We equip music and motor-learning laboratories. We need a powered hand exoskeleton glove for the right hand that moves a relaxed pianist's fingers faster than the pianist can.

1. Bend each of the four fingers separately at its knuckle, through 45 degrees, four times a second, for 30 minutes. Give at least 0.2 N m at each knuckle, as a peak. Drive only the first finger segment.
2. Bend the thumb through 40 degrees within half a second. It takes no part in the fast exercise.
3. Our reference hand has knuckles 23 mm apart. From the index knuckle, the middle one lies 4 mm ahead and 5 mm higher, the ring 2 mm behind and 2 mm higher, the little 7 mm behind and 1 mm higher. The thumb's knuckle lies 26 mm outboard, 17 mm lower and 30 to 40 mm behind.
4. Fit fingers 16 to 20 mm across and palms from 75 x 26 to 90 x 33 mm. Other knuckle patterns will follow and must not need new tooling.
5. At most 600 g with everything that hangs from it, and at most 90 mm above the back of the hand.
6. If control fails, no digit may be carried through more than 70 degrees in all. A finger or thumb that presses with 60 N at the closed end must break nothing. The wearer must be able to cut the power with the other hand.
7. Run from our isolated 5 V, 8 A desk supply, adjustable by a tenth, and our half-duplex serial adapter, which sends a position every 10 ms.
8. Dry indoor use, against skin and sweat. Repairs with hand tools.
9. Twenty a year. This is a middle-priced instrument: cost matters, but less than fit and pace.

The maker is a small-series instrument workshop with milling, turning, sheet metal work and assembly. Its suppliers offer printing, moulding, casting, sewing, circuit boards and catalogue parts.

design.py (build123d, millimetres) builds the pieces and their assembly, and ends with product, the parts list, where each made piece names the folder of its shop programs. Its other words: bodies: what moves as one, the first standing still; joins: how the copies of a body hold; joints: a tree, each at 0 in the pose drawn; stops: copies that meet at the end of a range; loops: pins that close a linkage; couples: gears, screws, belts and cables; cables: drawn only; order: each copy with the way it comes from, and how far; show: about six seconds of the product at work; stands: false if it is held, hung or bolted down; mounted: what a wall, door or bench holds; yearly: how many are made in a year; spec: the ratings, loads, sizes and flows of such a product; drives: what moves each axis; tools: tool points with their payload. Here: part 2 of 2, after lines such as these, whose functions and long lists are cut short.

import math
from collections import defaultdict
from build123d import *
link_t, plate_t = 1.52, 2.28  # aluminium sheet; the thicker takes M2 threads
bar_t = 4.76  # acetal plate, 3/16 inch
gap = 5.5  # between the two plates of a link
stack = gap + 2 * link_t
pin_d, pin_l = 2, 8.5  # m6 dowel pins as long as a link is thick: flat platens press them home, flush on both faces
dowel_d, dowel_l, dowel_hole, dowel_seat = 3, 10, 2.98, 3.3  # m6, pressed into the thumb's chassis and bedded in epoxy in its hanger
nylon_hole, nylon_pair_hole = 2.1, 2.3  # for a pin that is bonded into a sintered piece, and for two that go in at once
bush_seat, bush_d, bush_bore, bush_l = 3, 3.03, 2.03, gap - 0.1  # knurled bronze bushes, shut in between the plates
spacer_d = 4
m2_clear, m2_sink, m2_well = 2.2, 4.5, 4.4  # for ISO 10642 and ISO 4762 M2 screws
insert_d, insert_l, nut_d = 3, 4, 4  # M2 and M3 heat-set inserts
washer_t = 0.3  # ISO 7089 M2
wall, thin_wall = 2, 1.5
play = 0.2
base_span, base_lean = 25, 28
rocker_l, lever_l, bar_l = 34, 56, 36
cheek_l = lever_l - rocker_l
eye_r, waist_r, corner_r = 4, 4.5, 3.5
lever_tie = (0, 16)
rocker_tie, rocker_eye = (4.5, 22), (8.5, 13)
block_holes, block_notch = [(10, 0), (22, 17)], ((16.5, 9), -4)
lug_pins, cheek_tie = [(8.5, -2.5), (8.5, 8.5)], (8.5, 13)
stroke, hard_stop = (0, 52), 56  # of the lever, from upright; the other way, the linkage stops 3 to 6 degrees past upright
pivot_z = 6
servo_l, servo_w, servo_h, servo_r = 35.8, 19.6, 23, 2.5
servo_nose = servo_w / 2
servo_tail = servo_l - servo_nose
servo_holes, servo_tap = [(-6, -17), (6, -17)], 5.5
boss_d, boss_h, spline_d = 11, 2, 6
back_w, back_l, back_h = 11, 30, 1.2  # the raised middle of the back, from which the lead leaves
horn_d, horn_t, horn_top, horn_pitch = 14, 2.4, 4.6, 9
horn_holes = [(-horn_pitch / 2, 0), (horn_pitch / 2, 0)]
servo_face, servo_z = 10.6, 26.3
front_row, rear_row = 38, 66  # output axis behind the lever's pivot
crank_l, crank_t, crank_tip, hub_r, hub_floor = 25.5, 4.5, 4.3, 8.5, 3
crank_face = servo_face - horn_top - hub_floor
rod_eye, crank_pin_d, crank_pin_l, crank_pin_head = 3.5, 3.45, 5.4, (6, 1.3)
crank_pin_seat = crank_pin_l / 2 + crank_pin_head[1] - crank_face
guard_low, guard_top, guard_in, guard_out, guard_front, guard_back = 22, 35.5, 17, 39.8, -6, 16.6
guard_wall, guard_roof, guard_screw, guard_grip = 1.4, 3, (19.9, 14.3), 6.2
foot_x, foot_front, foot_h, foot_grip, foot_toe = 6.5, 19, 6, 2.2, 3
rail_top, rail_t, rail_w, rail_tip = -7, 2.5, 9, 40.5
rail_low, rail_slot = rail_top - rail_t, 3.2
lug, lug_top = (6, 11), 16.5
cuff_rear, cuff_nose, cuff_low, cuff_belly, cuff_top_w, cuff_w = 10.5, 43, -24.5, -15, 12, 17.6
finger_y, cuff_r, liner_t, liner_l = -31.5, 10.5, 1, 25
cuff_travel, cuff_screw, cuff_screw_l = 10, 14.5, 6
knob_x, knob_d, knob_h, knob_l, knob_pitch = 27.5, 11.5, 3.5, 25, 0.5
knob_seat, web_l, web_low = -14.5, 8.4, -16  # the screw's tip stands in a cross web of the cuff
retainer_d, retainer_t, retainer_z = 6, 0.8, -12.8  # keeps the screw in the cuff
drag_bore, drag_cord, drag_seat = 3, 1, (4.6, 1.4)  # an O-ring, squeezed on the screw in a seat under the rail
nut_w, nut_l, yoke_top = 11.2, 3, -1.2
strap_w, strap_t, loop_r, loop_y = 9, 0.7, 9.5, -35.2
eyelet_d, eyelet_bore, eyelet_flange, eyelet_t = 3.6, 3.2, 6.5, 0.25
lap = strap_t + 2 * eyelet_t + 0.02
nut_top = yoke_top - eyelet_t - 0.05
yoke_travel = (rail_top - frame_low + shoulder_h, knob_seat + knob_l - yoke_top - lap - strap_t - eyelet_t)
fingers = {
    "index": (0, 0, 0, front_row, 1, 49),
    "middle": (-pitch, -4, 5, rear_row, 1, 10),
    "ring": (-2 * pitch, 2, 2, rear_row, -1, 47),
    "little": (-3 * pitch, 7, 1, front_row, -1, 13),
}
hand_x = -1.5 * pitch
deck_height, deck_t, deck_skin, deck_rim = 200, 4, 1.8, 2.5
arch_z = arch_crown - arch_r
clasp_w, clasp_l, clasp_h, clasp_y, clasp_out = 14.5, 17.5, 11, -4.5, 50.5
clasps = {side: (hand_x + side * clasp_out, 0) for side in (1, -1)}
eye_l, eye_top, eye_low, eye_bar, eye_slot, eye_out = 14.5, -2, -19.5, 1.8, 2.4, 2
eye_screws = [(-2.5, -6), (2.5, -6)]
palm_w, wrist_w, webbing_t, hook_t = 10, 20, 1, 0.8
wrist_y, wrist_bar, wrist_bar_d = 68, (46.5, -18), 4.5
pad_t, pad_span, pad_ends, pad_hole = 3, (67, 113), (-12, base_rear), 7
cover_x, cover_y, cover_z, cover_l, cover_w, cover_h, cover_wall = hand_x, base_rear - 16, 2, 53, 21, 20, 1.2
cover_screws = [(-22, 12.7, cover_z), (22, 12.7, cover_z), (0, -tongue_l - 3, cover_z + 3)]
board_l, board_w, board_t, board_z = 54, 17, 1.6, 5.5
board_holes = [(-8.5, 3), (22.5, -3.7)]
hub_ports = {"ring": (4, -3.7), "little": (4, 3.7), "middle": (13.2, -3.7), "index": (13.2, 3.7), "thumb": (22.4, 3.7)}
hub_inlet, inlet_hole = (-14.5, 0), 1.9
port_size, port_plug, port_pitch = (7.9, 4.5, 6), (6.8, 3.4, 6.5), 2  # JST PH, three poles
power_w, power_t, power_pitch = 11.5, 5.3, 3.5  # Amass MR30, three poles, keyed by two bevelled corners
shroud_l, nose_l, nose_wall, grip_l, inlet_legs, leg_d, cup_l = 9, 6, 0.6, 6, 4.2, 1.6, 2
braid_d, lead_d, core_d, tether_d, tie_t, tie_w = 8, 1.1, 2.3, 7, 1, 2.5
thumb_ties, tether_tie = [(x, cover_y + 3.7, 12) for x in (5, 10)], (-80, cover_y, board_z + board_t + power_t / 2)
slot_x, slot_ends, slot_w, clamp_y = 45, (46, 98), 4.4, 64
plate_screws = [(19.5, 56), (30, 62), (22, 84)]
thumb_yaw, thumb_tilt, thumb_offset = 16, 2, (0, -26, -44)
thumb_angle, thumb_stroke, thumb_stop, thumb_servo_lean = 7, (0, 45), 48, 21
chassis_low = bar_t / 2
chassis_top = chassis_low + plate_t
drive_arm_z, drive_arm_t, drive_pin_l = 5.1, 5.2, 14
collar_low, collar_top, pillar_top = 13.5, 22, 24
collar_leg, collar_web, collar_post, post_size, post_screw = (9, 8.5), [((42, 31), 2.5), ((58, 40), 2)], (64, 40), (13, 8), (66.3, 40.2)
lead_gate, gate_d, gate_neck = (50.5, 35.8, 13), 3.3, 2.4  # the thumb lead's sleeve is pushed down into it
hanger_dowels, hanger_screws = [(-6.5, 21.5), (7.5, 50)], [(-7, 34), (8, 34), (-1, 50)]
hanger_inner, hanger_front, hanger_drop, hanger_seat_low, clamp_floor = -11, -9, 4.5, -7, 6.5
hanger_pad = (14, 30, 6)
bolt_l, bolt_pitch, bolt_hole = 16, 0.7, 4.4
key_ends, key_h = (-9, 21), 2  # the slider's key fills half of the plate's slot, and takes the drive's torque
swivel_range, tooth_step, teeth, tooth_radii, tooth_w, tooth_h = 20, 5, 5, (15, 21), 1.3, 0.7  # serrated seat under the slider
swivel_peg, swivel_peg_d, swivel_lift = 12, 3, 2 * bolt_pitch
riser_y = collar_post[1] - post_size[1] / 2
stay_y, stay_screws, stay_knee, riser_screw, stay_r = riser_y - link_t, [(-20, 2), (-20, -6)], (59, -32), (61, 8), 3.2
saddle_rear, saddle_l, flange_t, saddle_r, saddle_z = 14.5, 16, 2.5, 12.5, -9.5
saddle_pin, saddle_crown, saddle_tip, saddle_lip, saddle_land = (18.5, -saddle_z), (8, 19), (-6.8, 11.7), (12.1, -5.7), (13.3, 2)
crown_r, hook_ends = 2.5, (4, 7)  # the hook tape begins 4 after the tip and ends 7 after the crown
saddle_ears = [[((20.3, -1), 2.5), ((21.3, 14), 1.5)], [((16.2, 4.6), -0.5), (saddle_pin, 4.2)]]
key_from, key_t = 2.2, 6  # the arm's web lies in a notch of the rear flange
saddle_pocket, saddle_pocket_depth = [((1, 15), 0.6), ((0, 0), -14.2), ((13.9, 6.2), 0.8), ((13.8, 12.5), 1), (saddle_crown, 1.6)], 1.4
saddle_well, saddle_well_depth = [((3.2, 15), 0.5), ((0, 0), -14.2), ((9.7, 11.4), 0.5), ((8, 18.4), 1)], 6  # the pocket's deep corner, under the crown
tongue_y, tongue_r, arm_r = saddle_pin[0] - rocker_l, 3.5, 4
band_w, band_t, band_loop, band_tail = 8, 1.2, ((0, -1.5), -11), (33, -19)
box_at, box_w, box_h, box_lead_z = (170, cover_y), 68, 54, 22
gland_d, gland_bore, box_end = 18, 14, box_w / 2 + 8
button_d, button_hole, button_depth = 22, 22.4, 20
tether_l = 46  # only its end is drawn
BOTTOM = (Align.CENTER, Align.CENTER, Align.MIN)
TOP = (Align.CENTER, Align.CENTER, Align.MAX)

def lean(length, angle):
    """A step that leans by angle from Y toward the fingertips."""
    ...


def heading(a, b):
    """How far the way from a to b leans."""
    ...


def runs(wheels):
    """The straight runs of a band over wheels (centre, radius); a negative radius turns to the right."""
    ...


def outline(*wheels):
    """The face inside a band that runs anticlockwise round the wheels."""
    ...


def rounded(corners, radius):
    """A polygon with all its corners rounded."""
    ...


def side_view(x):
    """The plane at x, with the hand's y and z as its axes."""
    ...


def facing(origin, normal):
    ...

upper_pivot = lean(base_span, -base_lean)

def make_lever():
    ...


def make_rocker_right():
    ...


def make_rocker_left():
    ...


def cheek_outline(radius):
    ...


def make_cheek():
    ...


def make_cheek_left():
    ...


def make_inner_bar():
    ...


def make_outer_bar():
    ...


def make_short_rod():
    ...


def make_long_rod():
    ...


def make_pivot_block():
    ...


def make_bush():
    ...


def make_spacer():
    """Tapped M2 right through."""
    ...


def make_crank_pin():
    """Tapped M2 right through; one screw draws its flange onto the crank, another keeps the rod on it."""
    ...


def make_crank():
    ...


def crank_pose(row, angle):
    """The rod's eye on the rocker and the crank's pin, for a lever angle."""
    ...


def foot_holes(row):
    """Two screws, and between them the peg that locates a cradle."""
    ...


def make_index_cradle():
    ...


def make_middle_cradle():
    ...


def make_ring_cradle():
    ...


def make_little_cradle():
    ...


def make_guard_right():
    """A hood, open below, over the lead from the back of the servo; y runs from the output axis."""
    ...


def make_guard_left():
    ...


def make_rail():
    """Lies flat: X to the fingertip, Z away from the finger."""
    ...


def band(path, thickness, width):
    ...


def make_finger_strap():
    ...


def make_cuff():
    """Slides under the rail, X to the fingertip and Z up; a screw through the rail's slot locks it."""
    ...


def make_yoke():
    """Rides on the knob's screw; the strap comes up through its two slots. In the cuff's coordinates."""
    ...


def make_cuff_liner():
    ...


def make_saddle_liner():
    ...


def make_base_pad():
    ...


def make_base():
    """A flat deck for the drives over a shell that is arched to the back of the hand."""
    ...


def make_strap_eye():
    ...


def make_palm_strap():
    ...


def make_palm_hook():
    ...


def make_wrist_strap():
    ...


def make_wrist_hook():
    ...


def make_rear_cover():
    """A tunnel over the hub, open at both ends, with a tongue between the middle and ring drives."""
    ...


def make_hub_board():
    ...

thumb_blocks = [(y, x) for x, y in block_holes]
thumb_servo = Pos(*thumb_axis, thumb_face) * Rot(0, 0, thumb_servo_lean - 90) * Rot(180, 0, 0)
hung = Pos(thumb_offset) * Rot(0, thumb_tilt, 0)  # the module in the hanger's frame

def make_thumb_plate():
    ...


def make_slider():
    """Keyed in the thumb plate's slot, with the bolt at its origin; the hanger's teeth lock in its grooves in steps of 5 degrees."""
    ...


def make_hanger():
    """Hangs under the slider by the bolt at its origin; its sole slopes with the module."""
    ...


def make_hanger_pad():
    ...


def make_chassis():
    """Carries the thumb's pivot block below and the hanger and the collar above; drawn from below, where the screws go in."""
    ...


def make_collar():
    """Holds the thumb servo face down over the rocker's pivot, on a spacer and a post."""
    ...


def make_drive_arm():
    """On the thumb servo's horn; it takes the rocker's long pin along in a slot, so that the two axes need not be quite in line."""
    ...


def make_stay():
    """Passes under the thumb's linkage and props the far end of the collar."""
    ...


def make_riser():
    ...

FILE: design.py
def make_thumb_arm():
    """Pinned and clamped between the thumb's cheeks, round a spacer; its round tongue goes between the saddle's flanges."""
    tongue = (saddle_rear + flange_t + play, saddle_rear + saddle_l - flange_t - play)
    shoulder = tongue_y + 4.6
    with BuildPart() as arm:
        with BuildSketch(Plane.XY.offset(-arm_r)):
            add(rounded([(10, shoulder), (tongue[0] + 5, shoulder), (15.5, 4), (13.4, lug_top), (5, lug_top), (5, -6)], 3))
        extrude(amount=2 * arm_r)
        fillet(arm.edges().filter_by(Plane.XY), 2.2)
        with BuildSketch(side_view(tongue[0])):
            with Locations((tongue_y, 0)):
                Circle(tongue_r)
        extrude(amount=tongue[1] - tongue[0])
        with BuildSketch():
            key = tongue_y + key_from + play
            Polygon(
                (tongue[0], tongue_y), (tongue[1], tongue_y), (tongue[1], tongue_y + 2), (17, shoulder + 6),
                (saddle_rear, shoulder + 2), (saddle_rear, key), (tongue[0], key),
                align=None,
            )
        extrude(amount=key_t / 2, both=True)
        with BuildSketch():
            add(rounded([(5, -6), (12, -6), (12, lug_top), (5, lug_top)], 1))
        extrude(amount=gap / 2, both=True)
        for side in (-1, 1):
            with BuildSketch(Plane.XY.offset(side * gap / 2)):
                add(cheek_outline(eye_r + play))
            extrude(amount=side * link_t, mode=Mode.SUBTRACT)
        with Locations(*lug_pins):
            Hole(nylon_pair_hole / 2)
        with Locations(cheek_tie):
            Hole((spacer_d + play) / 2)
        add(Solid.make_cylinder(nylon_hole / 2, saddle_l, facing((saddle_rear, tongue_y, 0), (1, 0, 0))), mode=Mode.SUBTRACT)
    return arm.part


def make_saddle():
    """Round the thumb's axis, Z to its tip; the strap closes on hook tape over the crown, and its tail hangs free behind the arm's tongue."""
    with BuildPart() as saddle:
        with BuildSketch():
            add(outline((saddle_lip, band_t), (saddle_land, band_t), (saddle_crown, crown_r), (saddle_tip, band_t)))
        extrude(amount=saddle_l)
        with Locations((0, 0, saddle_l / 2)):  # bed of the hook tape
            add(band(thumb_hook(), hook_t, band_w + 2 * play), mode=Mode.SUBTRACT)
        for z, ear in zip((0, saddle_l - flange_t), saddle_ears):
            with BuildSketch(Plane.XY.offset(z)):
                add(outline((saddle_lip, 1.6), *ear, (saddle_crown, 4.3), (saddle_tip, 1.8)))
            flange = extrude(amount=flange_t, mode=Mode.PRIVATE)
            add(flange.solid().chamfer(0.4, None, flange.edges().group_by(Axis.Z)[-1 if z else 0]))
        Cylinder(saddle_r, saddle_l, align=BOTTOM, mode=Mode.SUBTRACT)
        for wheels, depth in ((saddle_pocket, saddle_pocket_depth), (saddle_well, saddle_well_depth)):
            with BuildSketch(Plane.XY.offset(saddle_l)):
                add(outline(*wheels))
            extrude(amount=-depth, mode=Mode.SUBTRACT)
        with Locations((saddle_pin[0] + key_from, saddle_pin[1])):
            Box(arm_r, key_t + play, flange_t, align=(Align.MIN, Align.CENTER, Align.MIN), mode=Mode.SUBTRACT)
        with Locations(saddle_pin):
            Hole(nylon_hole / 2)
    return saddle.part


def thumb_band():
    h = band_t / 2
    start = Vector(saddle_land) + lean(band_t + h, heading(Vector(saddle_lip), Vector(saddle_land)) - 90)
    return [
        (start, 0), (saddle_lip, -band_t - h), band_loop, (saddle_tip, -band_t - h), (saddle_crown, -crown_r - h),
        (saddle_pin, tongue_r + h), (band_tail, 0),
    ]


def thumb_hook():
    """Centre line of the hook tape, which is let into the saddle's web."""
    h = hook_t / 2
    (start, before, _), (after, end, _) = runs([(saddle_tip, h - band_t), (saddle_crown, h - crown_r), (saddle_land, h - band_t)])
    ends = start + (before - start).normalized() * hook_ends[0], after + (end - after).normalized() * hook_ends[1]
    return [(ends[0], 0), (saddle_crown, h - crown_r), (ends[1], 0)]


def make_thumb_hook():
    return band(thumb_hook(), hook_t, band_w)


def make_thumb_strap():
    """The loose tail ends round."""
    with BuildPart() as strap:
        add(band(thumb_band(), band_t, band_w))
        _, tail, angle = runs(thumb_band())[-1]
        with BuildSketch(Plane(tail, x_dir=Vector(1, 0).rotate(Axis.Z, angle), z_dir=lean(1, angle))):
            Rectangle(band_w, band_w + 2)
            with Locations((-band_w / 2, 0)):
                Circle(band_w / 2, mode=Mode.SUBTRACT)
        extrude(amount=band_t, both=True, mode=Mode.SUBTRACT)
    return strap.part


# Bought parts


def make_servo_case():
    middle = (0, servo_nose - servo_l / 2)
    with BuildPart() as case:
        with BuildSketch():
            with Locations(middle):
                RectangleRounded(servo_w, servo_l, servo_r)
        extrude(amount=back_h - servo_h)
        chamfer(case.edges().group_by(Axis.Z)[0], 0.5)
        with BuildSketch(Plane.XY.offset(-servo_h)):
            with Locations(middle):
                RectangleRounded(back_w, back_l, 1.5)
        extrude(amount=back_h)
        for z in (-6, 3 - servo_h):  # seams of the gear cover and the back
            with BuildSketch(Plane.XY.offset(z)):
                with Locations(middle):
                    Rectangle(servo_w + 1, servo_l + 1)
                    RectangleRounded(servo_w - 0.4, servo_l - 0.4, servo_r, mode=Mode.SUBTRACT)
            extrude(amount=0.3, mode=Mode.SUBTRACT)
        Cylinder(boss_d / 2, boss_h, align=BOTTOM)
        with Locations((0, 0, boss_h)):
            Cylinder(spline_d / 2 + 0.03, 6, align=TOP, mode=Mode.SUBTRACT)
        with Locations(*servo_holes):
            Cylinder(1, servo_tap, align=TOP, mode=Mode.SUBTRACT)
        with Locations((0, -15, back_h - servo_h)):
            with GridLocations(servo_w, 2.2, 2, 5):
                Box(5, 1, 1.2, align=BOTTOM, mode=Mode.SUBTRACT)
        with Locations((*middle, back_h - servo_h)):
            with GridLocations(servo_w - 5.6, servo_l - 5.6, 2, 2):
                Cylinder(1.6, 0.8, align=BOTTOM, mode=Mode.SUBTRACT)
                Cylinder(1.3, 0.8, align=BOTTOM)
    return case.part


def make_servo_horn():
    with BuildPart() as horn:
        with Locations((0, 0, horn_top)):
            Cylinder(horn_d / 2, horn_t, align=TOP)
            Cylinder(spline_d / 2, horn_top + 4, align=TOP)
        with Locations(*horn_holes):
            Hole(1)
    return horn.part


def shank(d, length):
    with BuildPart() as rod:
        Cylinder(d / 2, length, align=TOP)
        chamfer(rod.edges().sort_by(Axis.Z)[0], 0.12 * d)
    return rod.part


def make_cap_screw(length):
    with BuildPart() as screw:
        Cylinder(1.9, 2, align=BOTTOM)
        chamfer(screw.edges().sort_by(Axis.Z)[-1], 0.15)
        add(shank(2, length))
        with BuildSketch(Plane.XY.offset(2)):
            RegularPolygon(0.75, 6, major_radius=False)
        extrude(amount=-1.1, mode=Mode.SUBTRACT)
    return screw.part


def make_sunk_screw(length):
    with BuildPart() as screw:
        Cone(1, 2.24, 1.24, align=TOP)
        add(shank(2, length))
        with BuildSketch():
            RegularPolygon(0.65, 6, major_radius=False)
        extrude(amount=-0.88, mode=Mode.SUBTRACT)
    return screw.part


def make_pin(length, d=pin_d):
    with BuildPart() as pin:
        Cylinder(d / 2, length, align=BOTTOM)
        chamfer(pin.edges().filter_by(GeomType.CIRCLE), d / 10)
    return pin.part


def make_insert(outer, thread, length=insert_l):
    with BuildPart() as insert:
        Cylinder(outer / 2, length, align=TOP)
        Hole(thread / 2)
    return insert.part


def make_stop_screw():
    """A button head, which clamps the cuff to the rail and ends its travel."""
    with BuildPart() as screw:
        with BuildSketch(Plane.XZ):
            with BuildLine():
                Polyline((1.3, 1.65), (0, 1.65), (0, 0), (2.85, 0), (2.85, 0.35))
                RadiusArc((2.85, 0.35), (1.3, 1.65), -3.3)
            make_face()
        revolve(axis=Axis.Z)
        add(shank(3, cuff_screw_l))
        with BuildSketch(Plane.XY.offset(1.65)):
            RegularPolygon(1, 6, major_radius=False)
        extrude(amount=-1.1, mode=Mode.SUBTRACT)
    return screw.part


def make_nut():
    with BuildPart() as nut:
        with BuildSketch():
            RegularPolygon(2, 6, major_radius=False)
            Circle(1, mode=Mode.SUBTRACT)
        extrude(amount=1.6)
    return nut.part


def make_eyelet():
    """As set in a strap whose underside is at z = 0."""
    with BuildPart() as eyelet:
        Cylinder(eyelet_d / 2, strap_t, align=BOTTOM)
        with Locations((0, 0, -eyelet_t), (0, 0, strap_t)):
            Cylinder(eyelet_flange / 2, eyelet_t, align=BOTTOM)
        Hole(eyelet_bore / 2)
    return eyelet.part


def make_knob_screw():
    """Its hexagon is pressed into the knob."""
    with BuildPart() as screw:
        with BuildSketch():
            RegularPolygon(2.75, 6, major_radius=False)
        extrude(amount=2)
        add(shank(3, knob_l))
    return screw.part


def make_knob():
    with BuildPart() as knob:
        Cylinder(knob_d / 2, knob_h, align=BOTTOM)
        chamfer(knob.edges().filter_by(GeomType.CIRCLE), 0.4)
        with PolarLocations(knob_d / 2, 30):
            Box(0.5, 0.5, knob_h, rotation=(0, 0, 45), align=BOTTOM, mode=Mode.SUBTRACT)
        add(make_knob_screw(), mode=Mode.SUBTRACT)
    return knob.part


def make_clamp_bolt():
    with BuildPart() as bolt:
        with BuildSketch():
            RegularPolygon(3.5, 6, major_radius=False)
        extrude(amount=2.8)
        add(shank(4, bolt_l))
    return bolt.part


def make_drag_ring():
    with BuildPart() as ring:
        Torus((drag_bore + drag_cord) / 2, drag_cord / 2)
    return ring.part


def make_washer(outer, bore, thickness):
    with BuildPart() as washer:
        Cylinder(outer / 2, thickness, align=BOTTOM)
        Hole(bore / 2)
    return washer.part


def make_wing_nut():
    with BuildPart() as nut:
        Cone(4, 3.2, 5.2, align=BOTTOM)
        with BuildSketch(Plane.XZ):
            add(outline(((2.5, 2), 0), ((3.6, 1.9), 0), ((7.7, 8.1), 2.3), ((2.5, 4.8), 0)))
            mirror(about=Plane.YZ)
        extrude(amount=0.8, both=True)
        Hole(2)
    return nut.part


def make_foot():
    with BuildPart() as foot:
        Cylinder(5, 3, align=TOP)
        fillet(foot.edges().sort_by(Axis.Z)[0], 0.8)
    return foot.part


def housing(size, mouth, at=(0, 0)):
    """A header, open at the top, with a keyway in one long wall."""
    with BuildPart() as header:
        with Locations(at):
            Box(*size, align=BOTTOM)
            with Locations((0, 0, size[2])):
                Box(*mouth, align=TOP, mode=Mode.SUBTRACT)
                with Locations((0, size[1] / 2)):
                    Box(2.2, 2, mouth[2], align=TOP, mode=Mode.SUBTRACT)
    return header.part


def plug_body(size):
    """A crimp housing with the rib that keys it."""
    with BuildPart() as plug:
        Box(*size, align=BOTTOM)
        with Locations((0, size[1] / 2)):
            Box(2, 0.8, size[2], align=BOTTOM)
    return plug.part


def make_servo_socket():
    return housing(port_size, (port_plug[0] - 0.03, port_plug[1] - 0.03, 4.5))


def make_servo_plug():
    return plug_body(port_plug)


def power_body(inset, start, end):
    """A length of the power connector's keyed section, along Z."""
    with BuildPart() as body:
        with BuildSketch(Plane.XY.offset(start)):
            Rectangle(power_w - 2 * inset, power_t - 2 * inset)
            chamfer(vertices().group_by(Axis.X)[-1], 1.2 - 0.6 * inset)
        extrude(amount=end - start)
    return body.part


def make_inlet_socket():
    """Lies on the board, with its mouth at z = 0; its three legs turn down through the board."""
    knee = -shroud_l - inlet_legs
    with BuildPart() as leg:
        with BuildLine():
            FilletPolyline((0, 0, -shroud_l), (0, 0, knee), (0, -power_t / 2 - board_t - 1, knee), radius=leg_d)
        with BuildSketch(Plane.XY.offset(-shroud_l)):
            Circle(leg_d / 2)
        sweep()
    with BuildPart() as socket:
        add(power_body(0, -shroud_l, 0))
        with GridLocations(power_pitch, 0, 3, 1):
            add(leg.part)
        add(power_body(nose_wall + 0.015, -nose_l, 0), mode=Mode.SUBTRACT)
    return socket.part


def make_inlet_plug():
    with BuildPart() as plug:
        add([power_body(nose_wall, -nose_l, 0), power_body(0, 0, grip_l)])
        with Locations((0, 0, grip_l)), GridLocations(power_pitch, 0, 3, 1):  # solder cups
            Cylinder(core_d / 2, cup_l, align=BOTTOM)
    return plug.part


def make_cable_tie():
    """Round a sleeve and the bridge of its saddle."""
    with BuildPart() as tie:
        with BuildSketch():
            add(outline(((0, 0), braid_d / 2 + tie_t), ((0, -1.55), braid_d / 2 + tie_t)))
            with Locations((braid_d / 2 + 2, 1.5)):
                RectangleRounded(3.5, 4, 0.5)
            add(outline(((0, 0), braid_d / 2), ((0, -1.55), braid_d / 2)), mode=Mode.SUBTRACT)
        extrude(amount=tie_w / 2, both=True)
    return tie.part


def make_stop_box():
    """Stands on z = 0, with a cable gland at each end; its contact and terminals are not drawn."""
    with BuildPart() as case:
        Box(box_w, box_w, box_h, align=BOTTOM)
        fillet(case.edges().filter_by(Axis.Z), 5)
        chamfer(case.edges().group_by(Axis.Z)[-1], 1)
        for side, bore in ((-1, braid_d + 0.1), (1, tether_d)):
            with Locations(facing((side * box_end, 0, box_lead_z), (-side, 0, 0))):
                Cylinder(gland_d / 2, box_end - box_w / 2 + 1, align=BOTTOM)
                Cylinder(bore / 2, gland_bore, align=BOTTOM, mode=Mode.SUBTRACT)
        with Locations((0, 0, box_h)):
            Cylinder(button_hole / 2, button_depth + 0.5, align=TOP, mode=Mode.SUBTRACT)
    return case.part


def make_stop_button():
    """Its neck stands on the box at z = 0."""
    with BuildPart() as button:
        Cylinder(button_d / 2, button_depth, align=TOP)
        Cylinder(14.5, 10, align=BOTTOM)
        with Locations((0, 0, 10)):
            Cylinder(20, 14, align=BOTTOM)
        fillet(button.edges().sort_by(Axis.Z)[-1], 3)
    return button.part


def make_tether():
    with BuildPart() as cable:
        Cylinder(tether_d / 2, tether_l, align=BOTTOM)
    return cable.part


# Where everything goes

hand = Pos(0, 0, deck_height)
flip = Rot(0, 180, 0)
places, bodies = defaultdict(list), defaultdict(list, base=[])
joins, joints, loops, couples, stops, drives, tools, cables = [], [], [], [], [], [], [], []


# All M2 screws go in with medium-strength thread lock.


def put(piece, place, body="base", joined=(), how="press"):
    """Places a copy on a body, and gives its name."""
    places[piece].append(place)
    copy = f"{piece}-{len(places[piece])}"
    bodies[body].append(copy)
    joins.extend([copy, other, how] for other in joined)
    return copy


def point(place, *at):
    return [round(v, 3) for v in (place * Pos(*at) if at else place).position]


def way(place, *along):
    return [round(v, 6) for v in (place * Pos(*(along or (0, 0, 1)))).position - place.position]


def step(copies, place, *along, travel=25):
    """One step of assembly: the copies come in along the Z of place, or another of its directions."""
    return {"put": copies if isinstance(copies, list) else [copies], "from": way(place, *along), "travel": travel}


def group(name, steps):
    return {"group": name, "steps": steps}


def fit(piece, spots, body="base", joined=()):
    """Screws or inserts, each put in along its own axis."""
    return [step(put(piece, spot, body, joined), spot) for spot in spots]


def hinge(name, on, moves, place, **more):
    joints.append({"name": name, "type": "hinge", "on": on, "moves": moves, "at": point(place), "axis": way(place), **more})


def servo(place, fixed, moving):
    return [put("Servo", place[0], fixed), put("Servo horn", place[1], moving)]


def linkage(name, plane, angle, fixed, rod=None):
    """Builds one linkage in its plane. Gives its steps, the frame of its output, and the piece that the output carries."""
    lever, rocker, inner, outer, output = (f"{name} {link}" for link in ("lever", "rocker", "inner bar", "outer bar", "output"))
    drop = lean(bar_l, -base_lean)
    lever_at = plane * Rot(0, 0, angle)
    rocker_at = plane * Pos(upper_pivot) * Rot(0, 0, angle)
    inner_at = plane * Pos(lean(rocker_l, angle) - drop) * Rot(0, 0, -base_lean)
    outer_at = plane * Pos(lean(lever_l, angle) - drop) * Rot(0, 0, -base_lean)
    output_at = plane * Pos(lean(rocker_l, angle) - drop) * Rot(0, 0, angle) * flip
    near, far = Pos(0, 0, gap / 2), Pos(0, 0, -gap / 2) * flip
    pairs = {
        lever: [put("Lever", lever_at * far, lever), put("Lever", lever_at * near, lever)],
        rocker: [put("Rocker left", rocker_at * far, rocker), put("Rocker right", rocker_at * near, rocker)],
        output: [put("Cheek", output_at * near, output), put("Cheek left", output_at * far, output)],
    }
    if rod:
        tip = put("Rail", output_at * Rot(-90, 0, 0), output)
    else:
        tip = put("Thumb arm", output_at, output)
    pivots = {
        lever: [lever_at * Pos(0, y) for y in (0, rocker_l, lever_l)],
        rocker: [rocker_at * Pos(spot) for spot in ((0, 0), (0, rocker_l), rocker_eye)],
        output: [output_at * Pos(0, y) for y in (0, cheek_l)],
    }
    pins = [put("Pivot pin", spot * Pos(0, 0, -pin_l / 2), link, pairs[link]) for link, spots in pivots.items() for spot in spots if rod or spot is not pivots[rocker][2]]
    pins += [put("Pivot pin", output_at * Pos(x, y, -pin_l / 2), output, pairs[output]) for x, y in lug_pins]
    ties = {lever: lever_at * Pos(lever_tie), rocker: rocker_at * Pos(rocker_tie), output: output_at * Pos(cheek_tie) * flip}
    if not rod:
        joins.extend([pin, tip, "glue"] for pin in pins[-len(lug_pins) :])
        pins.append(put("Drive pin", pivots[rocker][2] * Pos(0, 0, pin_l / 2 - drive_pin_l), rocker, pairs[rocker]))
    spacers = [put("Spacer", spot * Pos(0, 0, -gap / 2), link) for link, spot in ties.items() if link != output or not rod]
    steps = [{"put": [pair[0] for pair in pairs.values()]}, step(pins, plane), step(spacers, plane), step(tip, plane)]
    steps += [s for link, spot in ties.items() for s in fit("Sunk screw 4", [spot * flip * Pos(0, 0, stack / 2)], link)]
    bars = [
        ("Pivot block", plane, fixed, [(0, 0), upper_pivot]),
        ("Inner bar", inner_at, inner, [(0, 0), (0, bar_l), (0, bar_l + base_span)]),
        ("Outer bar", outer_at, outer, [(0, 0), (0, bar_l)]),
    ]
    if rod:
        bars.append((*rod, f"{name} rod", [(0, 0)]))
    for piece, place, body, seats in bars:
        bar = put(piece, place * Pos(0, 0, -bar_t / 2), body)
        bushes = [put("Bush", place * Pos(seat) * Pos(0, 0, -bush_l / 2), body, [bar]) for seat in seats]
        steps += [group(f"bushed {bar}", [{"put": [bar]}, step(bushes, plane)]), step(f"@bushed {bar}", plane)]
    steps.append(step([pair[1] for pair in pairs.values()], plane))
    steps += [s for link, spot in ties.items() for s in fit("Sunk screw 4", [spot * Pos(0, 0, stack / 2)], link)]
    low, high = stroke if rod else thumb_stroke
    hinge(name, fixed, lever, plane, range=[low - angle, high - angle])
    hinge(rocker, fixed, rocker, rocker_at)
    hinge(inner, lever, inner, pivots[lever][1])
    hinge(outer, lever, outer, pivots[lever][2])
    hinge(output, inner, output, inner_at)
    loops.append({"between": [rocker, inner], "at": point(pivots[rocker][1]), "axis": way(plane)})
    loops.append({"between": [outer, output], "at": point(outer_at), "axis": way(plane)})
    return steps, output_at, tip


servo_torque, servo_speed = 0.43, 370  # stall torque and free speed, scaled to 5 V; half the stall torque is taken as rated
crank_swing = heading(*crank_pose(front_row, stroke[1])[1:]) - heading(*crank_pose(front_row, stroke[0])[1:])
step_up = (stroke[1] - stroke[0]) / crank_swing
finger_steps = {}

def finger(name, x, y, z, row, side, angle):
    """One finger's unit: cradle, servo, crank, linkage and cuff."""
    seat = hand * Pos(x, y, z)
    plane = seat * Plane.YZ.location * Pos(0, pivot_z)
    outward = Location() if side > 0 else flip
    eye, axis, pin = crank_pose(row, angle)
    crank, rod = f"{name} crank", f"{name} rod"
    rod_at = plane * Pos(eye) * Rot(0, 0, heading(eye, pin))
    links, output_at, rail = linkage(name, plane, angle, "base", ("Short rod" if row == front_row else "Long rod", rod_at))

    holder = put(f"{name.title()} cradle", seat)
    block_at = [plane * Pos(spot) * outward * flip for spot in block_holes]
    guard_at = seat * Pos(side * guard_screw[0], row + guard_screw[1], guard_low)
    feet = [seat * Pos(side * sx, sy) * flip for sx, sy in foot_holes(row)[0]]
    steps = [{"put": [holder]}, *fit("Insert", [*(spot * Pos(0, 0, -bar_t / 2) for spot in block_at), guard_at, *feet], joined=[holder])]
    servo_at = plane * Pos(axis) * outward * Pos(0, 0, servo_face) * flip
    crank_at = plane * Pos(axis) * Rot(0, 0, heading(axis, pin)) * outward * Pos(0, 0, crank_face)
    motor = servo((servo_at, crank_at * Pos(0, 0, hub_floor + horn_top) * flip), "base", crank)
    steps += [step(motor, servo_at, 0, 0, -1, travel=35), *fit("Sunk screw 6", [servo_at * Pos(sx, sy, wall) for sx, sy in servo_holes])]
    steps += [step(put("Crank", crank_at, crank), servo_at), *fit("Sunk screw 5", [crank_at * Pos(spot) * flip for spot in horn_holes], crank)]
    pin_at = crank_at * Pos(0, crank_l, crank_pin_seat - crank_pin_head[1]) * flip
    steps += [*fit("Crank pin", [pin_at], crank), *fit("Sunk screw 6", [crank_at * Pos(0, crank_l, crank_t)], crank)]
    steps += [
        step(put("Guard right" if side > 0 else "Guard left", seat * Pos(0, row)), seat),
        *fit("Cap screw 10", [guard_at * Pos(0, 0, guard_grip)]),
    ]
    steps += [
        group(f"{name} linkage", links),
        step(f"@{name} linkage", servo_at),
        *fit("Small washer", [spot * Pos(0, 0, bar_t / 2) for spot in block_at]),
        *fit("Cap screw 8", [spot * Pos(0, 0, bar_t / 2 + washer_t) for spot in block_at]),
    ]
    pin_end = pin_at * Pos(0, 0, crank_pin_l)
    steps += [*fit("Small washer", [pin_end], crank), *fit("Cap screw 3", [pin_end * Pos(0, 0, washer_t)], crank)]
    hinge(crank, "base", crank, plane * Pos(axis))
    hinge(rod, f"{name} rocker", rod, rod_at)
    loops.append({"between": [crank, rod], "at": point(plane * Pos(pin)), "axis": way(plane)})
    drives.append({
        "joint": name,
        "by": motor,
        "rated": round(servo_torque / step_up / 2, 2),
        "peak": round(servo_torque / step_up, 2),
        "speed": round(servo_speed * step_up, -1),
    })

    cuff_at, slider, lifter, winder = output_at * Rot(-90, 0, 0), f"{name} cuff", f"{name} yoke", f"{name} knob"
    across = cuff_at * Plane.YZ.location
    cuff = put("Cuff", cuff_at, slider)
    liner = put("Cuff liner", across * Pos(0, finger_y, cuff_rear + 2), slider, [cuff], "glue")
    insert = put("Cuff insert", cuff_at * Pos(cuff_screw, 0, rail_low), slider, [cuff])
    stop_at = cuff_at * Pos(cuff_screw, 0, rail_top)
    stop = put("Stop screw", stop_at, f"{name} stop screw")
    drag = put("Drag ring", cuff_at * Pos(knob_x, 0, rail_low - drag_seat[1] + drag_cord / 2), slider)
    steps += [group(slider, [{"put": [cuff]}, step(insert, cuff_at), step(drag, cuff_at), step(liner, cuff_at, 0, 0, -1)])]
    steps += [step(f"@{slider}", cuff_at, 0, 0, -1), step(stop, cuff_at, travel=12)]

    yoke = put("Yoke", cuff_at, lifter)
    nut = put("Knob insert", cuff_at * Pos(knob_x, 0, nut_top), lifter, [yoke])
    strap = put("Finger strap", across * Pos(0, 0, knob_x), lifter)
    eyelets = [put("Eyelet", cuff_at * Pos(knob_x, 0, yoke_top + z), lifter, [strap], "crimp") for z in (0, lap)]
    knob_at = cuff_at * Pos(knob_x, 0, knob_seat + knob_l)
    knob = [put(piece, knob_at, winder) for piece in ("Knob", "Knob screw")]
    joins.append([*knob, "press"])
    retainer = put("Retainer", cuff_at * Pos(knob_x, 0, retainer_z), winder, knob[1:])
    steps += [step(retainer, cuff_at, 0, 1, 0, travel=15), group(lifter, [{"put": [yoke]}, step(nut, cuff_at)]), step(f"@{lifter}", cuff_at)]
    # The eyelets are set in the strap beforehand, and come with it
    steps += [step(eyelets[0], cuff_at), {"put": [strap], "in_place": "threaded"}, step(eyelets[1], cuff_at), step(knob, cuff_at, travel=30)]
    joints.append({
        "name": slider,
        "type": "slide",
        "on": f"{name} output",
        "moves": slider,
        "at": point(stop_at),
        "axis": way(cuff_at, 1, 0, 0),
        "range": [0, cuff_travel],
        "after": {f"{name} stop screw": 180},
        "holds_by": [stop, rail],
    })
    joints.append({
        "name": f"{name} stop screw", "type": "screw", "on": slider, "moves": f"{name} stop screw", "at": point(stop_at),
        "axis": way(stop_at), "pitch": knob_pitch, "range": [0, 8 * 360], "comes_out": True,
    })
    hinge(winder, slider, winder, knob_at, range=[-360 * lift / knob_pitch for lift in yoke_travel[::-1]], holds_by=[drag, knob[1]])
    joints.append({
        "name": lifter, "type": "slide", "on": slider, "moves": lifter, "at": point(knob_at), "axis": way(knob_at), "range": list(yoke_travel),
    })
    couples.append({"follows": lifter, "drive": winder, "ratio": -knob_pitch / 360, "between": [nut, knob[1]]})
    stops.extend({"joint": slider, "at": at, "between": [end, rail]} for at, end in ((0, stop), (cuff_travel, knob[1])))
    stops.extend({"joint": lifter, "at": at, "between": pair} for at, pair in zip(yoke_travel, ([yoke, rail], [eyelets[1], knob[0]])))
    tools.append({"on": cuff, "at": point(cuff_at, knob_x, 0, finger_y), "payload_kg": 0.1})
    finger_steps[name] = [
        group(f"{name} unit", steps),
        step(f"@{name} unit", hand, travel=110),
        *fit("Cap screw 6", [spot * Pos(0, 0, foot_grip) for spot in feet]),
    ]


base = put("Base", hand)
for finger_name, sizes in fingers.items():
    finger(finger_name, *sizes)

cover_at = hand * Pos(cover_x, cover_y)
board_at = cover_at * Pos(0, 0, board_z)
cover_spots = [cover_at * Pos(spot) for spot in cover_screws]
board_spots = [board_at * Pos(spot) for spot in board_holes]
plate_spots = [hand * Pos(spot) for spot in plate_screws]
order = [{"put": [base]}, *fit("Insert", cover_spots + board_spots + plate_spots, joined=[base])]

# Strap eyes and thumb plate
eyes = []
for side, (x, z) in clasps.items():
    eye_at = hand * Pos(x + side * eye_out, clasp_y, z) * Plane.YZ.location * (Location() if side > 0 else flip)
    eyes.append(put("Strap eye", eye_at * Pos(0, 0, -plate_t / 2)))
    order += [step(eyes[-1], hand, 0, 0, -1), *fit("Cap screw 5", [eye_at * Pos(y, dz, clasp_w / 2 - eye_out - 2) for y, dz in eye_screws])]
thumb_plate = put("Thumb plate", hand)
order += [step(thumb_plate, hand), *fit("Sunk screw 5", [spot * Pos(0, 0, plate_t) for spot in plate_spots])]

# Hub, cover and fingers
board = put("Hub board", board_at)
port_at = {name: board_at * Pos(x, y, board_t) for name, (x, y) in hub_ports.items()}
inlet_at = board_at * Pos(hub_inlet[0] - inlet_legs - shroud_l, hub_inlet[1], board_t + power_t / 2) * Plane((0, 0, 0), (0, -1, 0), (-1, 0, 0)).location
sockets = [put("Servo socket", spot, joined=[board], how="solder") for spot in port_at.values()] + [put("Inlet socket", inlet_at, joined=[board], how="solder")]
plugs = [put("Servo plug", spot * Pos(0, 0, 1.5), joined=[socket]) for spot, socket in zip(port_at.values(), sockets)]
order += [
    group("hub", [{"put": [board]}, step(sockets, hand)]),
    step("@hub", hand),
    *fit("Cap screw 5", [spot * Pos(0, 0, board_t) for spot in board_spots]),
]
order += [s for name in ("middle", "ring", "index", "little") for s in finger_steps[name]]
order += [step(plugs, hand), step(put("Inlet plug", inlet_at, joined=sockets[-1:]), inlet_at, travel=nose_l + 0.5)]
order += [{
    "put": [put("Cable tie", hand * Pos(spot) * Plane.YZ.location, joined=[base], how="tie")],
    "in_place": "tied",
} for spot in (*thumb_ties, tether_tie)]
order += [step(put("Rear cover", cover_at * Pos(0, 0, cover_z)), hand, travel=70), *fit("Cap screw 6", [spot * Pos(0, 0, 2) for spot in cover_spots])]

# Thumb module
swivel = hand * Pos(slot_x, clamp_y) * Rot(0, 0, thumb_yaw)
module = swivel * hung
thumb_plane = module * Plane((0, 0, 0), (0, 1, 0), (0, 0, -1)).location
frame = "thumb frame"
links, output_at, thumb_arm = linkage("thumb", thumb_plane, thumb_angle, frame)
under = lambda spot, z: module * Pos(*spot, z) * flip
collar = put("Collar", module, frame)
riser_at = module * Pos(0, riser_y) * Plane.XZ.location
stay_at = module * Pos(0, stay_y) * Plane.XZ.location
steps = [{"put": [collar]}, *fit("Insert", [under(post_screw, chassis_top), riser_at * Pos(riser_screw)], frame, [collar])]
steps += [step(put("Riser", riser_at, frame), riser_at), *fit("Cap screw 5", [riser_at * Pos(*riser_screw, link_t)], frame)]
arm_at = thumb_plane * Pos(upper_pivot) * Rot(0, 0, thumb_angle) * flip * Pos(0, 0, drive_arm_z)
motor = servo((module * thumb_servo, arm_at * Pos(0, 0, hub_floor + horn_top) * flip), frame, "thumb rocker")
steps += [step(motor, module, travel=35), *fit("Sunk screw 6", [module * thumb_servo * Pos(x, y, wall) for x, y in servo_holes], frame)]
steps.append(step(put("Drive arm", arm_at, "thumb rocker"), module, 0, 0, -1))
steps += fit("Sunk screw 5", [arm_at * Pos(spot) * flip for spot in horn_holes], "thumb rocker")
steps += [
    step(put("Spacer", module * Pos(*collar_leg, chassis_top), frame), module, 0, 0, -1),
    *fit("Cap screw 16", [module * Pos(*collar_leg, pillar_top)], frame),
]
chassis = put("Chassis", module * Pos(0, 0, chassis_top) * flip, frame)
dowels = [put("Dowel", module * Pos(*spot, chassis_low), frame, [chassis]) for spot in hanger_dowels]
steps += [
    group("chassis", [{"put": [chassis]}, step(dowels, module)]),
    step("@chassis", module, 0, 0, -1),
    *fit("Sunk screw 5", [under(collar_leg, chassis_low)], frame),
    *fit("Sunk screw 5", [under(post_screw, chassis_low)], frame),
]
steps += [step(put("Foot", module * Pos(*post_screw, chassis_low) * Pos(-1, 1), frame, [chassis], "glue"), module, 0, 0, -1)]
hanger = put("Hanger", swivel, frame, dowels, "glue")
hanger_steps = [
    {"put": [hanger]},
    *fit("Insert", [*(under(spot, chassis_top) for spot in hanger_screws), *(stay_at * Pos(spot) for spot in stay_screws)], frame, [hanger]),
]
bolt = put("Clamp bolt", swivel * Pos(0, 0, -clamp_floor) * flip, frame, [hanger], "glue")
pad_at = swivel * Pos(hanger_inner, hanger_front + 1 + hanger_pad[0] / 2, -hanger_drop - 1.5 - hanger_pad[1] / 2) * Plane.YZ.location * flip
hanger_steps += [step(bolt, swivel, 0, 0, -1, travel=60), step(put("Hanger pad", pad_at, frame, [hanger], "glue"), pad_at)]
steps += [
    group("hanger", hanger_steps),
    step("@hanger", module, travel=45),
    *fit("Sunk screw 5", [under(spot, chassis_low) for spot in hanger_screws], frame),
]
saddle_at = output_at * Pos(saddle_rear, -rocker_l, saddle_z) * Plane.YZ.location
saddle = put("Saddle", saddle_at, "thumb output")
links += [
    step(saddle, output_at, 0, -1, 0),
    step(put("Saddle pin", saddle_at * Pos(saddle_pin), "thumb output", [saddle, thumb_arm], "glue"), saddle_at),
]
links += [
    step(put("Thumb hook", saddle_at * Pos(0, 0, saddle_l / 2), "thumb output", [saddle], "glue"), saddle_at, 0, 1, 0),
    step(put("Saddle liner", saddle_at, "thumb output", [saddle], "glue"), saddle_at),
    {"put": [put("Thumb strap", saddle_at * Pos(0, 0, saddle_l / 2), "thumb output", [saddle], "glue")], "in_place": "threaded"},
]
steps += [
    group("thumb linkage", links),
    step("@thumb linkage", module, 0, 0, -1, travel=45),
    *fit("Small washer", [under(spot, -bar_t / 2) for spot in thumb_blocks], frame),
    *fit("Cap screw 8", [under(spot, -bar_t / 2 - washer_t) for spot in thumb_blocks], frame),
]
steps += [
    step(put("Stay", stay_at, frame), module, 0, 0, -1),
    *fit("Cap screw 5", [stay_at * Pos(*spot, link_t) for spot in stay_screws], frame),
    *fit("Sunk screw 5", [stay_at * Pos(*stay_knee, link_t)], frame),
    *fit("Nut", [riser_at * Pos(stay_knee) * flip], frame),
]
nut_at = hand * Pos(slot_x, clamp_y, plate_t)
slider = put("Slider", hand * Pos(slot_x, clamp_y), "thumb slider")
steps.append(step(slider, hand))
washer, wing_nut = put("Washer", nut_at, "thumb slider"), put("Wing nut", nut_at * Pos(0, 0, 0.8) * Rot(0, 0, 30), "wing nut")
order += [group("thumb module", steps), step("@thumb module", hand, 0, 0, -1, travel=60), step(washer, hand), step(wing_nut, hand)]
# Half a turn of the wing nut frees the slide; two turns let the hanger drop out of the serration, so that it swivels.
# Over both ranges, which the key and the peg end, the thumb's whole stroke clears the index cuff and the palm strap by more than 1.
seat_travel = [slot_ends[0] - 2 - key_ends[0] - clamp_y, slot_ends[1] + 2 - key_ends[1] - clamp_y]
joints[:0] = [
    {
        "name": "thumb seat",
        "type": "slide",
        "on": "base",
        "moves": "thumb slider",
        "at": point(nut_at),
        "axis": [0, 1, 0],
        "range": seat_travel,
        "after": {"wing nut": 180},
        "holds_by": [slider, thumb_plate],
    },
    {
        "name": "thumb swivel",
        "type": "turn-slide",
        "on": "thumb slider",
        "moves": frame,
        "at": point(nut_at),
        "axis": [0, 0, 1],
        "range": {"slide": [-swivel_lift, 0], "turn": [0, swivel_range]},
        "after": {"wing nut": 720, "thumb swivel.slide": -swivel_lift},
        "holds_by": [hanger, slider],
    },
]
joints.append({
    "name": "wing nut", "type": "screw", "on": frame, "moves": "wing nut", "at": point(nut_at), "axis": [0, 0, 1],
    "pitch": bolt_pitch, "range": [0, 10 * 360], "comes_out": True,
})
stops += [{"joint": "thumb seat", "at": at, "between": [slider, thumb_plate]} for at in seat_travel]
stops += [{"joint": "thumb swivel.turn", "at": at, "between": [hanger, slider]} for at in (0, swivel_range)]
drives.append({"joint": "thumb", "by": motor, "rated": round(servo_torque / 2, 2), "peak": servo_torque, "speed": servo_speed})
tools.append({"on": saddle, "at": point(saddle_at, 0, 0, saddle_l / 2), "payload_kg": 0.1})

# Pad and straps
upright = Plane.XZ.location
order.append(step(put("Base pad", hand * Pos(hand_x, pad_ends[1], arch_z) * upright, joined=[base], how="glue"), hand, 0, 0, -1))
for name, y in (("Palm", clasp_y), ("Wrist", wrist_y)):
    strap_at = hand * Pos(hand_x, y) * upright
    strap = put(f"{name} strap", strap_at)
    hook = put(f"{name} hook", strap_at, joined=[strap], how="sew")
    # The hook tape is sewn to the strap's free end beforehand, and is threaded with it
    order += [{"put": [copy], "in_place": "threaded"} for copy in (strap, hook)]

# The stop box is screwed to the table through its floor; the table and those screws are left out
box = hand * Pos(*box_at, -deck_height)
stop_box = put("Stop box", box)
tether_place = box * facing((box_end - gland_bore, 0, box_lead_z), (1, 0, 0)).location
steps = [
    {"put": [stop_box]},
    step(put("Stop button", box * Pos(0, 0, box_h), joined=[stop_box], how="snap"), box),
    step(put("Tether", tether_place, joined=[stop_box], how="crimp"), tether_place),  # held by its gland
]
order += [group("stop box", steps), step("@stop box", hand, 1, 0, 0, travel=80)]


# Cables


def lead(d, finish, body, place, corners, radius=None):
    """A cable along straight runs, with a bend of three diameters or more at each corner."""
    radius = radius or 3.1 * d
    spots = [Vector(c) for c in corners]
    ways = [(b - a).normalized() for a, b in zip(spots, spots[1:])]
    through = [(spots[0], ways[0])]
    for corner, before, after in zip(spots[1:], ways, ways[1:]):
        setback = radius * math.tan(math.radians(before.get_angle(after)) / 2)
        through += [(corner - before * setback, before), (corner + after * setback, after)]
    through.append((spots[-1], ways[-1]))
    through = [pair for pair, following in zip(through, [*through[1:], None]) if not following or (following[0] - pair[0]).length > 0.3]
    cables.append({"d": d, "finish": finish, "through": [[body, point(place, *at), way(place, *along)] for at, along in through]})


def sleeve(d, *stations):
    """A free-hanging sleeve through stations (body, point, direction) in the hand's frame."""
    cables.append({
        "d": d,
        "finish": "black fabric",
        "through": [[body, point(hand, *at), way(hand, *Vector(along).normalized())] for body, at, along in stations],
    })


def in_hand(place, *at):
    return (place * Pos(*at)).position - hand.position


# One rail: 5 V, from an isolated 8 A desk supply with a 7.5 A fuse, trimmed to 5.25 V; it stands with the USB bus adapter off the hand and is left out.
# Tether (0.9 m of 2 x 1.5 mm2 and data) -> stop box, with its latching button in the 5 V core -> 0.7 m of three 1.5 mm2 cores in a braided sleeve -> hub inlet.
# The stop box is drawn nearer to the hand than its lead allows.
# Hub -> a 1.5 A fuse and three cores to each of the five servos, about 1 A at stall; driver and potentiometer are inside each servo.
# With all five at stall the common way (53 milliohms) drops 0.27 V and the longest branch 0.15 V, which leaves 4.83 V at a servo.
# There is no brake, outer sensor or fan. Where cores run in a sleeve, only the sleeve is drawn
roof, plug_top = 19, board_z + board_t + 1.5 + port_plug[2]
port = {name: (cover_x + x, cover_y + y) for name, (x, y) in hub_ports.items()}
hood_run, hood_z = [(servo_face + servo_h, -2), (37.5, -2), (37.5, 13.2), (27, 13.2)], 29
lead_runs = {  # from the hood, down behind the servo and into the cover's end
    "index": [(27, 51.2, 13), (23, 88, roof), (1, cover_y, roof)],
    "middle": [(4, 75.2, 19), (-3, port["middle"][1], roof)],
    "ring": [(-73, 81.2, 20), (-72.5, 89, roof)],
    "little": [(-96, 58.2, 14), (-91, port["little"][1], roof)],
}
cores = {-1: "black rubber", 0: "red rubber", 1: "white rubber"}


def plug_run(name, k):
    """One core's way under the cover's roof and down into its pole of the plug."""
    x, y = port[name]
    return [(x + k * port_pitch, y + k * lead_d, z) for z in (roof, plug_top)]


for finger_name, (x, y, z, row, side, _) in fingers.items():
    for k, colour in cores.items():
        hood = [(x + side * dx, y + row + dy, z + hood_z + k * lead_d) for dx, dy in hood_run]
        behind = [(px + side * k * lead_d, py + k * lead_d, pz) for px, py, pz in lead_runs[finger_name]]
        lead(lead_d, colour, "base", hand, [*hood, *behind, *plug_run(finger_name, k)])

thumb_mouth = (thumb_ties[0][0] - 2.5, *thumb_ties[0][1:])
for k, colour in cores.items():
    y, z = thumb_mouth[1] + k * lead_d, thumb_mouth[2]
    lead(lead_d, colour, "base", hand, [*plug_run("thumb", k)[::-1], (-5, y, roof), (-0.5, y, z), (thumb_mouth[0], y, z)])
sleeve_mouth = (frame, (64, 102, -28), (-0.6, -1, 0.3))
sleeve(
    braid_d,
    ("base", thumb_mouth, (1, 0, 0)),
    ("base", (14, *thumb_mouth[1:]), (1, 0, 0)),
    ("base", (39, 110, 14), (1, 0.9, 0)),
    (frame, (65, 130, 0), (1, 0.3, -1)),
    (frame, (75, 121, -22), (-0.1, -1, -0.8)),
    sleeve_mouth,
)
servo_back = module * thumb_servo * Pos(0, 0, -servo_h) * flip
wire_end = in_hand(servo_back, 0, -servo_tail - 4.4, -12)
sleeve(
    3.2,
    sleeve_mouth,
    (frame, (58, 90, -14), (0.2, -0.1, 1)),
    (frame, (70, 91, 0), (1, 0.4, 0)),
    (frame, (81, 102, -10), (0.4, 0.4, -1)),
    *((frame, in_hand(module * Pos(lead_gate), 0, y, 0), way(module, 0, -1, 0)) for y in (7, -3.3)),
    (frame, wire_end, way(module)),
)
for k, colour in cores.items():
    x = -k * lead_d
    lead(lead_d, colour, frame, servo_back, [(x, 3, 0), (x, 3, 3.8), (x, -14, 2.5), (x, -servo_tail - 4.4, 2.5), (x, -servo_tail - 4.4, -12)])

inlet_mouth = (tether_tie[0] + tie_w / 2 + 1.5, *tether_tie[1:])
for k, colour in ((1, "red"), (0, "white"), (-1, "black")):
    cup = in_hand(inlet_at, k * power_pitch, 0, grip_l + cup_l)
    lead(core_d, f"{colour} rubber", "base", hand, [Vector(inlet_mouth) - Vector(0, k * core_d), cup])
sleeve(
    braid_d,
    ("base", inlet_mouth, (-1, 0, 0)),
    ("base", (tether_tie[0] - 3, *tether_tie[1:]), (-1, 0, 0)),
    ("base", (-109, cover_y, -19), (0, 0, -1)),
    ("base", (-109, cover_y, box_lead_z - deck_height + 60), (0, 0, -1)),
    ("base", (-49, cover_y, box_lead_z - deck_height), (1, 0, 0)),
    ("base", in_hand(box, -box_end - 5, 0, box_lead_z), (1, 0, 0)),
    ("base", in_hand(box, gland_bore - box_end, 0, box_lead_z), (1, 0, 0)),
)


def copies(piece, shape):
    return [place * shape for place in places[piece]]


if __name__ == "__main__":
    assembly = Compound(children=[
        *copies("Base", make_base()),  # Base
        *copies("Index cradle", make_index_cradle()),  # Index cradle
        *copies("Middle cradle", make_middle_cradle()),  # Middle cradle
        *copies("Ring cradle", make_ring_cradle()),  # Ring cradle
        *copies("Little cradle", make_little_cradle()),  # Little cradle
        *copies("Guard right", make_guard_right()),  # Guard right
        *copies("Guard left", make_guard_left()),  # Guard left
        *copies("Crank", make_crank()),  # Crank
        *copies("Cuff", make_cuff()),  # Cuff
        *copies("Yoke", make_yoke()),  # Yoke
        *copies("Slider", make_slider()),  # Slider
        *copies("Rear cover", make_rear_cover()),  # Rear cover
        *copies("Hanger", make_hanger()),  # Hanger
        *copies("Collar", make_collar()),  # Collar
        *copies("Drive arm", make_drive_arm()),  # Drive arm
        *copies("Thumb arm", make_thumb_arm()),  # Thumb arm
        *copies("Saddle", make_saddle()),  # Saddle
        *copies("Lever", make_lever()),  # Lever
        *copies("Rocker right", make_rocker_right()),  # Rocker right
        *copies("Rocker left", make_rocker_left()),  # Rocker left
        *copies("Cheek", make_cheek()),  # Cheek
        *copies("Cheek left", make_cheek_left()),  # Cheek left
        *copies("Rail", make_rail()),  # Rail
        *copies("Spacer", make_spacer()),  # Spacer
        *copies("Strap eye", make_strap_eye()),  # Strap eye
        *copies("Thumb plate", make_thumb_plate()),  # Thumb plate
        *copies("Chassis", make_chassis()),  # Chassis
        *copies("Stay", make_stay()),  # Stay
        *copies("Riser", make_riser()),  # Riser
        *copies("Pivot block", make_pivot_block()),  # Pivot block
        *copies("Inner bar", make_inner_bar()),  # Inner bar
        *copies("Outer bar", make_outer_bar()),  # Outer bar
        *copies("Short rod", make_short_rod()),  # Short rod
        *copies("Long rod", make_long_rod()),  # Long rod
        *copies("Bush", make_bush()),  # Bush
        *copies("Crank pin", make_crank_pin()),  # Crank pin
        *copies("Finger strap", make_finger_strap()),  # Finger strap
        *copies("Palm strap", make_palm_strap()),  # Palm strap
        *copies("Wrist strap", make_wrist_strap()),  # Wrist strap
        *copies("Thumb strap", make_thumb_strap()),  # Thumb strap
        *copies("Palm hook", make_palm_hook()),  # Palm hook
        *copies("Wrist hook", make_wrist_hook()),  # Wrist hook
        *copies("Thumb hook", make_thumb_hook()),  # Thumb hook
        *copies("Base pad", make_base_pad()),  # Base pad
        *copies("Cuff liner", make_cuff_liner()),  # Cuff liner
        *copies("Saddle liner", make_saddle_liner()),  # Saddle liner
        *copies("Hanger pad", make_hanger_pad()),  # Hanger pad
        *copies("Hub board", make_hub_board()),  # Hub board
        *copies("Servo", make_servo_case()),  # Servo
        *copies("Servo horn", make_servo_horn()),  # Servo horn
        *copies("Insert", make_insert(insert_d, 2)),  # Insert
        *copies("Knob insert", make_insert(nut_d, 3, nut_l)),  # Knob insert
        *copies("Cuff insert", make_insert(nut_d, 3)),  # Cuff insert
        *copies("Retainer", make_washer(retainer_d, 2.97, retainer_t)),  # Retainer
        *copies("Drag ring", make_drag_ring()),  # Drag ring
        *copies("Eyelet", make_eyelet()),  # Eyelet
        *copies("Knob", make_knob()),  # Knob
        *copies("Knob screw", make_knob_screw()),  # Knob screw
        *copies("Clamp bolt", make_clamp_bolt()),  # Clamp bolt
        *copies("Washer", make_washer(9, 4.3, 0.8)),  # Washer
        *copies("Small washer", make_washer(5, m2_clear, washer_t)),  # Small washer
        *copies("Nut", make_nut()),  # Nut
        *copies("Wing nut", make_wing_nut()),  # Wing nut
        *copies("Foot", make_foot()),  # Foot
        *copies("Servo socket", make_servo_socket()),  # Servo socket
        *copies("Servo plug", make_servo_plug()),  # Servo plug
        *copies("Inlet socket", make_inlet_socket()),  # Inlet socket
        *copies("Inlet plug", make_inlet_plug()),  # Inlet plug
        *copies("Cable tie", make_cable_tie()),  # Cable tie
        *copies("Stop box", make_stop_box()),  # Stop box
        *copies("Stop button", make_stop_button()),  # Stop button
        *copies("Tether", make_tether()),  # Tether
        *copies("Pivot pin", make_pin(pin_l)),  # Pivot pin
        *copies("Drive pin", make_pin(drive_pin_l)),  # Drive pin
        *copies("Dowel", make_pin(dowel_l, dowel_d)),  # Dowel
        *copies("Stop screw", make_stop_screw()),  # Stop screw
        *copies("Saddle pin", make_pin(saddle_l)),  # Saddle pin
        *copies("Sunk screw 4", make_sunk_screw(4)),  # Sunk screw 4
        *copies("Sunk screw 5", make_sunk_screw(5)),  # Sunk screw 5
        *copies("Sunk screw 6", make_sunk_screw(6)),  # Sunk screw 6
        *copies("Cap screw 3", make_cap_screw(3)),  # Cap screw 3
        *copies("Cap screw 5", make_cap_screw(5)),  # Cap screw 5
        *copies("Cap screw 6", make_cap_screw(6)),  # Cap screw 6
        *copies("Cap screw 8", make_cap_screw(8)),  # Cap screw 8
        *copies("Cap screw 10", make_cap_screw(10)),  # Cap screw 10
        *copies("Cap screw 16", make_cap_screw(16)),  # Cap screw 16
    ])

white, silver, black = "#f2f2f4 plastic", "aluminium", "#141416 plastic"
made = [
    (
        "PA12",
        white,
        [
            "Base", "Index cradle", "Middle cradle", "Ring cradle", "Little cradle", "Guard right", "Guard left",
            "Crank", "Cuff", "Yoke", "Rear cover", "Slider", "Hanger", "Collar", "Drive arm", "Thumb arm", "Saddle",
        ],
    ),
    ("aluminium 6061-T6", silver, ["Lever", "Rocker right", "Rocker left", "Cheek", "Cheek left", "Spacer", "Strap eye", "Chassis", "Stay", "Riser"]),
    ("aluminium 7075-T6", silver, ["Rail", "Thumb plate"]),
    ("acetal (POM)", black, ["Pivot block", "Inner bar", "Outer bar", "Short rod", "Long rod"]),
    ("phosphor bronze", "bronze", ["Bush"]),
    ("stainless steel 303", "stainless steel", ["Crank pin"]),
    ("fabric", "black fabric", ["Finger strap"]),  # woven nylon tape
    ("fabric", "black fabric", ["Palm strap", "Wrist strap", "Thumb strap"]),  # loop tape
    ("fabric", "black fabric", ["Palm hook", "Wrist hook", "Thumb hook"]),  # hook tape
    ("foam", "black foam", ["Base pad", "Cuff liner", "Saddle liner", "Hanger pad"]),
    ("FR4", "green plastic", ["Hub board"]),
]
pieces = {name: {
    "folder": name.lower().replace(" ", "_"),
    "material": material,
    "finish": finish,
} for material, finish, names in made for name in names}


def tapped(spots, top, bottom, d=2, pitch=0.4):
    return [{"male": False, "d": d, "pitch": pitch, "from": [*spot, top], "to": [*spot, bottom]} for spot in spots]


servo_name = "bus servo 35.8 x 19.6 x 25, 4.8 to 7.4 V, 0.64 N m at 7.4 V, metal gears, potentiometer (Futaba RS303MR class)"
knob_name = f"knurled thumb screw M3x{knob_l}, black aluminium head, plain stainless stud"
stop_name = "stop box 68 x 68 x 54 with latching 40 mm push button, turned to release, one opening contact, 10 A, and two cable glands"
pieces |= {
    "Servo": {"bought": servo_name, "finish": black, "grams": 26, "threads": tapped(servo_holes, 0, -servo_tap)},
    "Servo horn": {"bought": servo_name, "finish": silver, "grams": 2, "threads": tapped(horn_holes, horn_top, horn_top - horn_t)},
    "Insert": {"bought": f"INSERT M2x{insert_l}"},
    "Knob insert": {"bought": f"INSERT M3x{nut_l}"},
    "Cuff insert": {"bought": f"INSERT M3x{insert_l}"},
    "Retainer": {"bought": "push-on retaining washer for M3 captive screws, 6 x 0.8", "finish": "white plastic", "material": "PA6", "grams": 0.02},
    "Drag ring": {"bought": f"ORING {drag_bore}x{drag_cord}"},
    "Eyelet": {"bought": "brass eyelet 3.2 x 6.5", "finish": "brass", "material": "brass", "grams": 0.12},
    "Stop screw": {"bought": f"ISO7380 M3x{cuff_screw_l}", "finish": "stainless steel"},
    "Small washer": {"bought": "ISO7089 M2", "finish": "stainless steel"},
    "Nut": {"bought": "ISO4032 M2", "finish": "stainless steel"},
    "Knob": {"bought": knob_name, "finish": "blackened steel", "material": "aluminium", "grams": 1},
    "Knob screw": {
        "bought": knob_name,
        "finish": "stainless steel",
        "material": "steel",
        "grams": 1.3,
        "threads": [{"male": True, "d": 3, "pitch": knob_pitch, "from": [0, 0, 0], "to": [0, 0, -knob_l]}],
    },
    "Clamp bolt": {"bought": f"ISO4017 M4x{bolt_l}"},
    "Washer": {"bought": "ISO7089 M4"},
    "Wing nut": {"bought": "DIN315 M4"},
    "Foot": {"bought": "FOOT 10x3"},
    "Servo socket": {"bought": "JST B3B-PH-K header, 2 A", "finish": "white plastic", "grams": 0.2},
    "Servo plug": {"bought": "JST PHR-3 plug, 2 A", "finish": "white plastic", "grams": 0.1},
    "Inlet socket": {"bought": "Amass MR30PW-M header, 3 poles, 15 A", "finish": "yellow plastic", "grams": 1},
    "Inlet plug": {"bought": "Amass MR30-FB plug, 3 poles, 15 A", "finish": "yellow plastic", "grams": 1},
    "Cable tie": {"bought": "cable tie 2.5 x 100", "finish": black, "material": "PA6", "grams": 0.2},
    "Stop box": {"bought": stop_name, "finish": "yellow plastic", "grams": 110},
    "Stop button": {"bought": stop_name, "finish": "red plastic", "grams": 40},
    "Tether": {"bought": "cable 2 x 1.5 mm2 and data core, 7 mm, 0.9 m", "finish": "black rubber", "material": "rubber", "grams": 3.5},
    "Pivot pin": {"bought": f"dowel pin 2 m6 x {pin_l}, ground stainless steel", "finish": "stainless steel", "material": "stainless steel 303", "grams": 0.21},
    "Drive pin": {"bought": f"dowel pin ISO 8734 2 m6 x {drive_pin_l}, hardened steel", "finish": "steel", "material": "bearing steel 100Cr6", "grams": 0.34},
    "Dowel": {"bought": f"ISO2338 {dowel_d}x{dowel_l}"},
    "Saddle pin": {"bought": f"ISO2338 2x{saddle_l}"},
    **{f"Sunk screw {length}": {"bought": f"ISO10642 M2x{length}", "finish": "stainless steel"} for length in (4, 5, 6)},
    **{f"Cap screw {length}": {"bought": f"ISO4762 M2x{length}", "finish": "stainless steel"} for length in (3, 5, 6, 8, 10, 16)},
}


def pose(thumb, *angles):
    """Joint values for lever angles."""
    return {"thumb": thumb - thumb_angle, **{name: angle - sizes[-1] for (name, sizes), angle in zip(fingers.items(), angles)}}


# The two training patterns: index and ring against middle and little, and all four together.
up, down = stroke[0] + 1, stroke[1] - 1
opened, closed = thumb_stroke[0] + 2, thumb_stroke[1] - 2
as_drawn = pose(thumb_angle, *(sizes[-1] for sizes in fingers.values()))
alternate = [pose(25, up, down, up, down), pose(opened, down, up, down, up)]
together = [pose(closed, up, up, up, up), pose(opened, down, down, down, down)]
training = [pose(opened, up, down, up, down), pose(opened, down, up, down, up)]
show = [
    *({"move": move, "seconds": 0.45} for move in (*2 * together, *2 * alternate)),
    *({"move": move, "seconds": 0.125, "steady": True} for move in 8 * training),
    {"move": as_drawn, "seconds": 0.4},
]

product = {
    "name": "Finger-training hand exoskeleton",
    "yearly": 20,
    "pieces": pieces,
    "bodies": dict(bodies),
    "joins": joins,
    "joints": joints,
    "loops": loops,
    "couples": couples,
    "stops": stops,
    "drives": drives,
    "tools": tools,
    "cables": cables,
    "order": order,
    "show": show,
    "spec": {
        "grams": 660,  # 455 worn, 50 of lead to the table, and 155 on the table
        "volts": 5,
        "watts": 25,
        "loads": [  # a digit that resists until its servo stalls
            *({"joint": name, "newton_metres": 0.3} for name in fingers),
            {"joint": "thumb", "newton_metres": servo_torque},
        ],
    },
    "stands": False,
    "mounted": [base, stop_box],  # the base is strapped to the wearer's hand, not bolted down; the stop box is screwed to the table
}
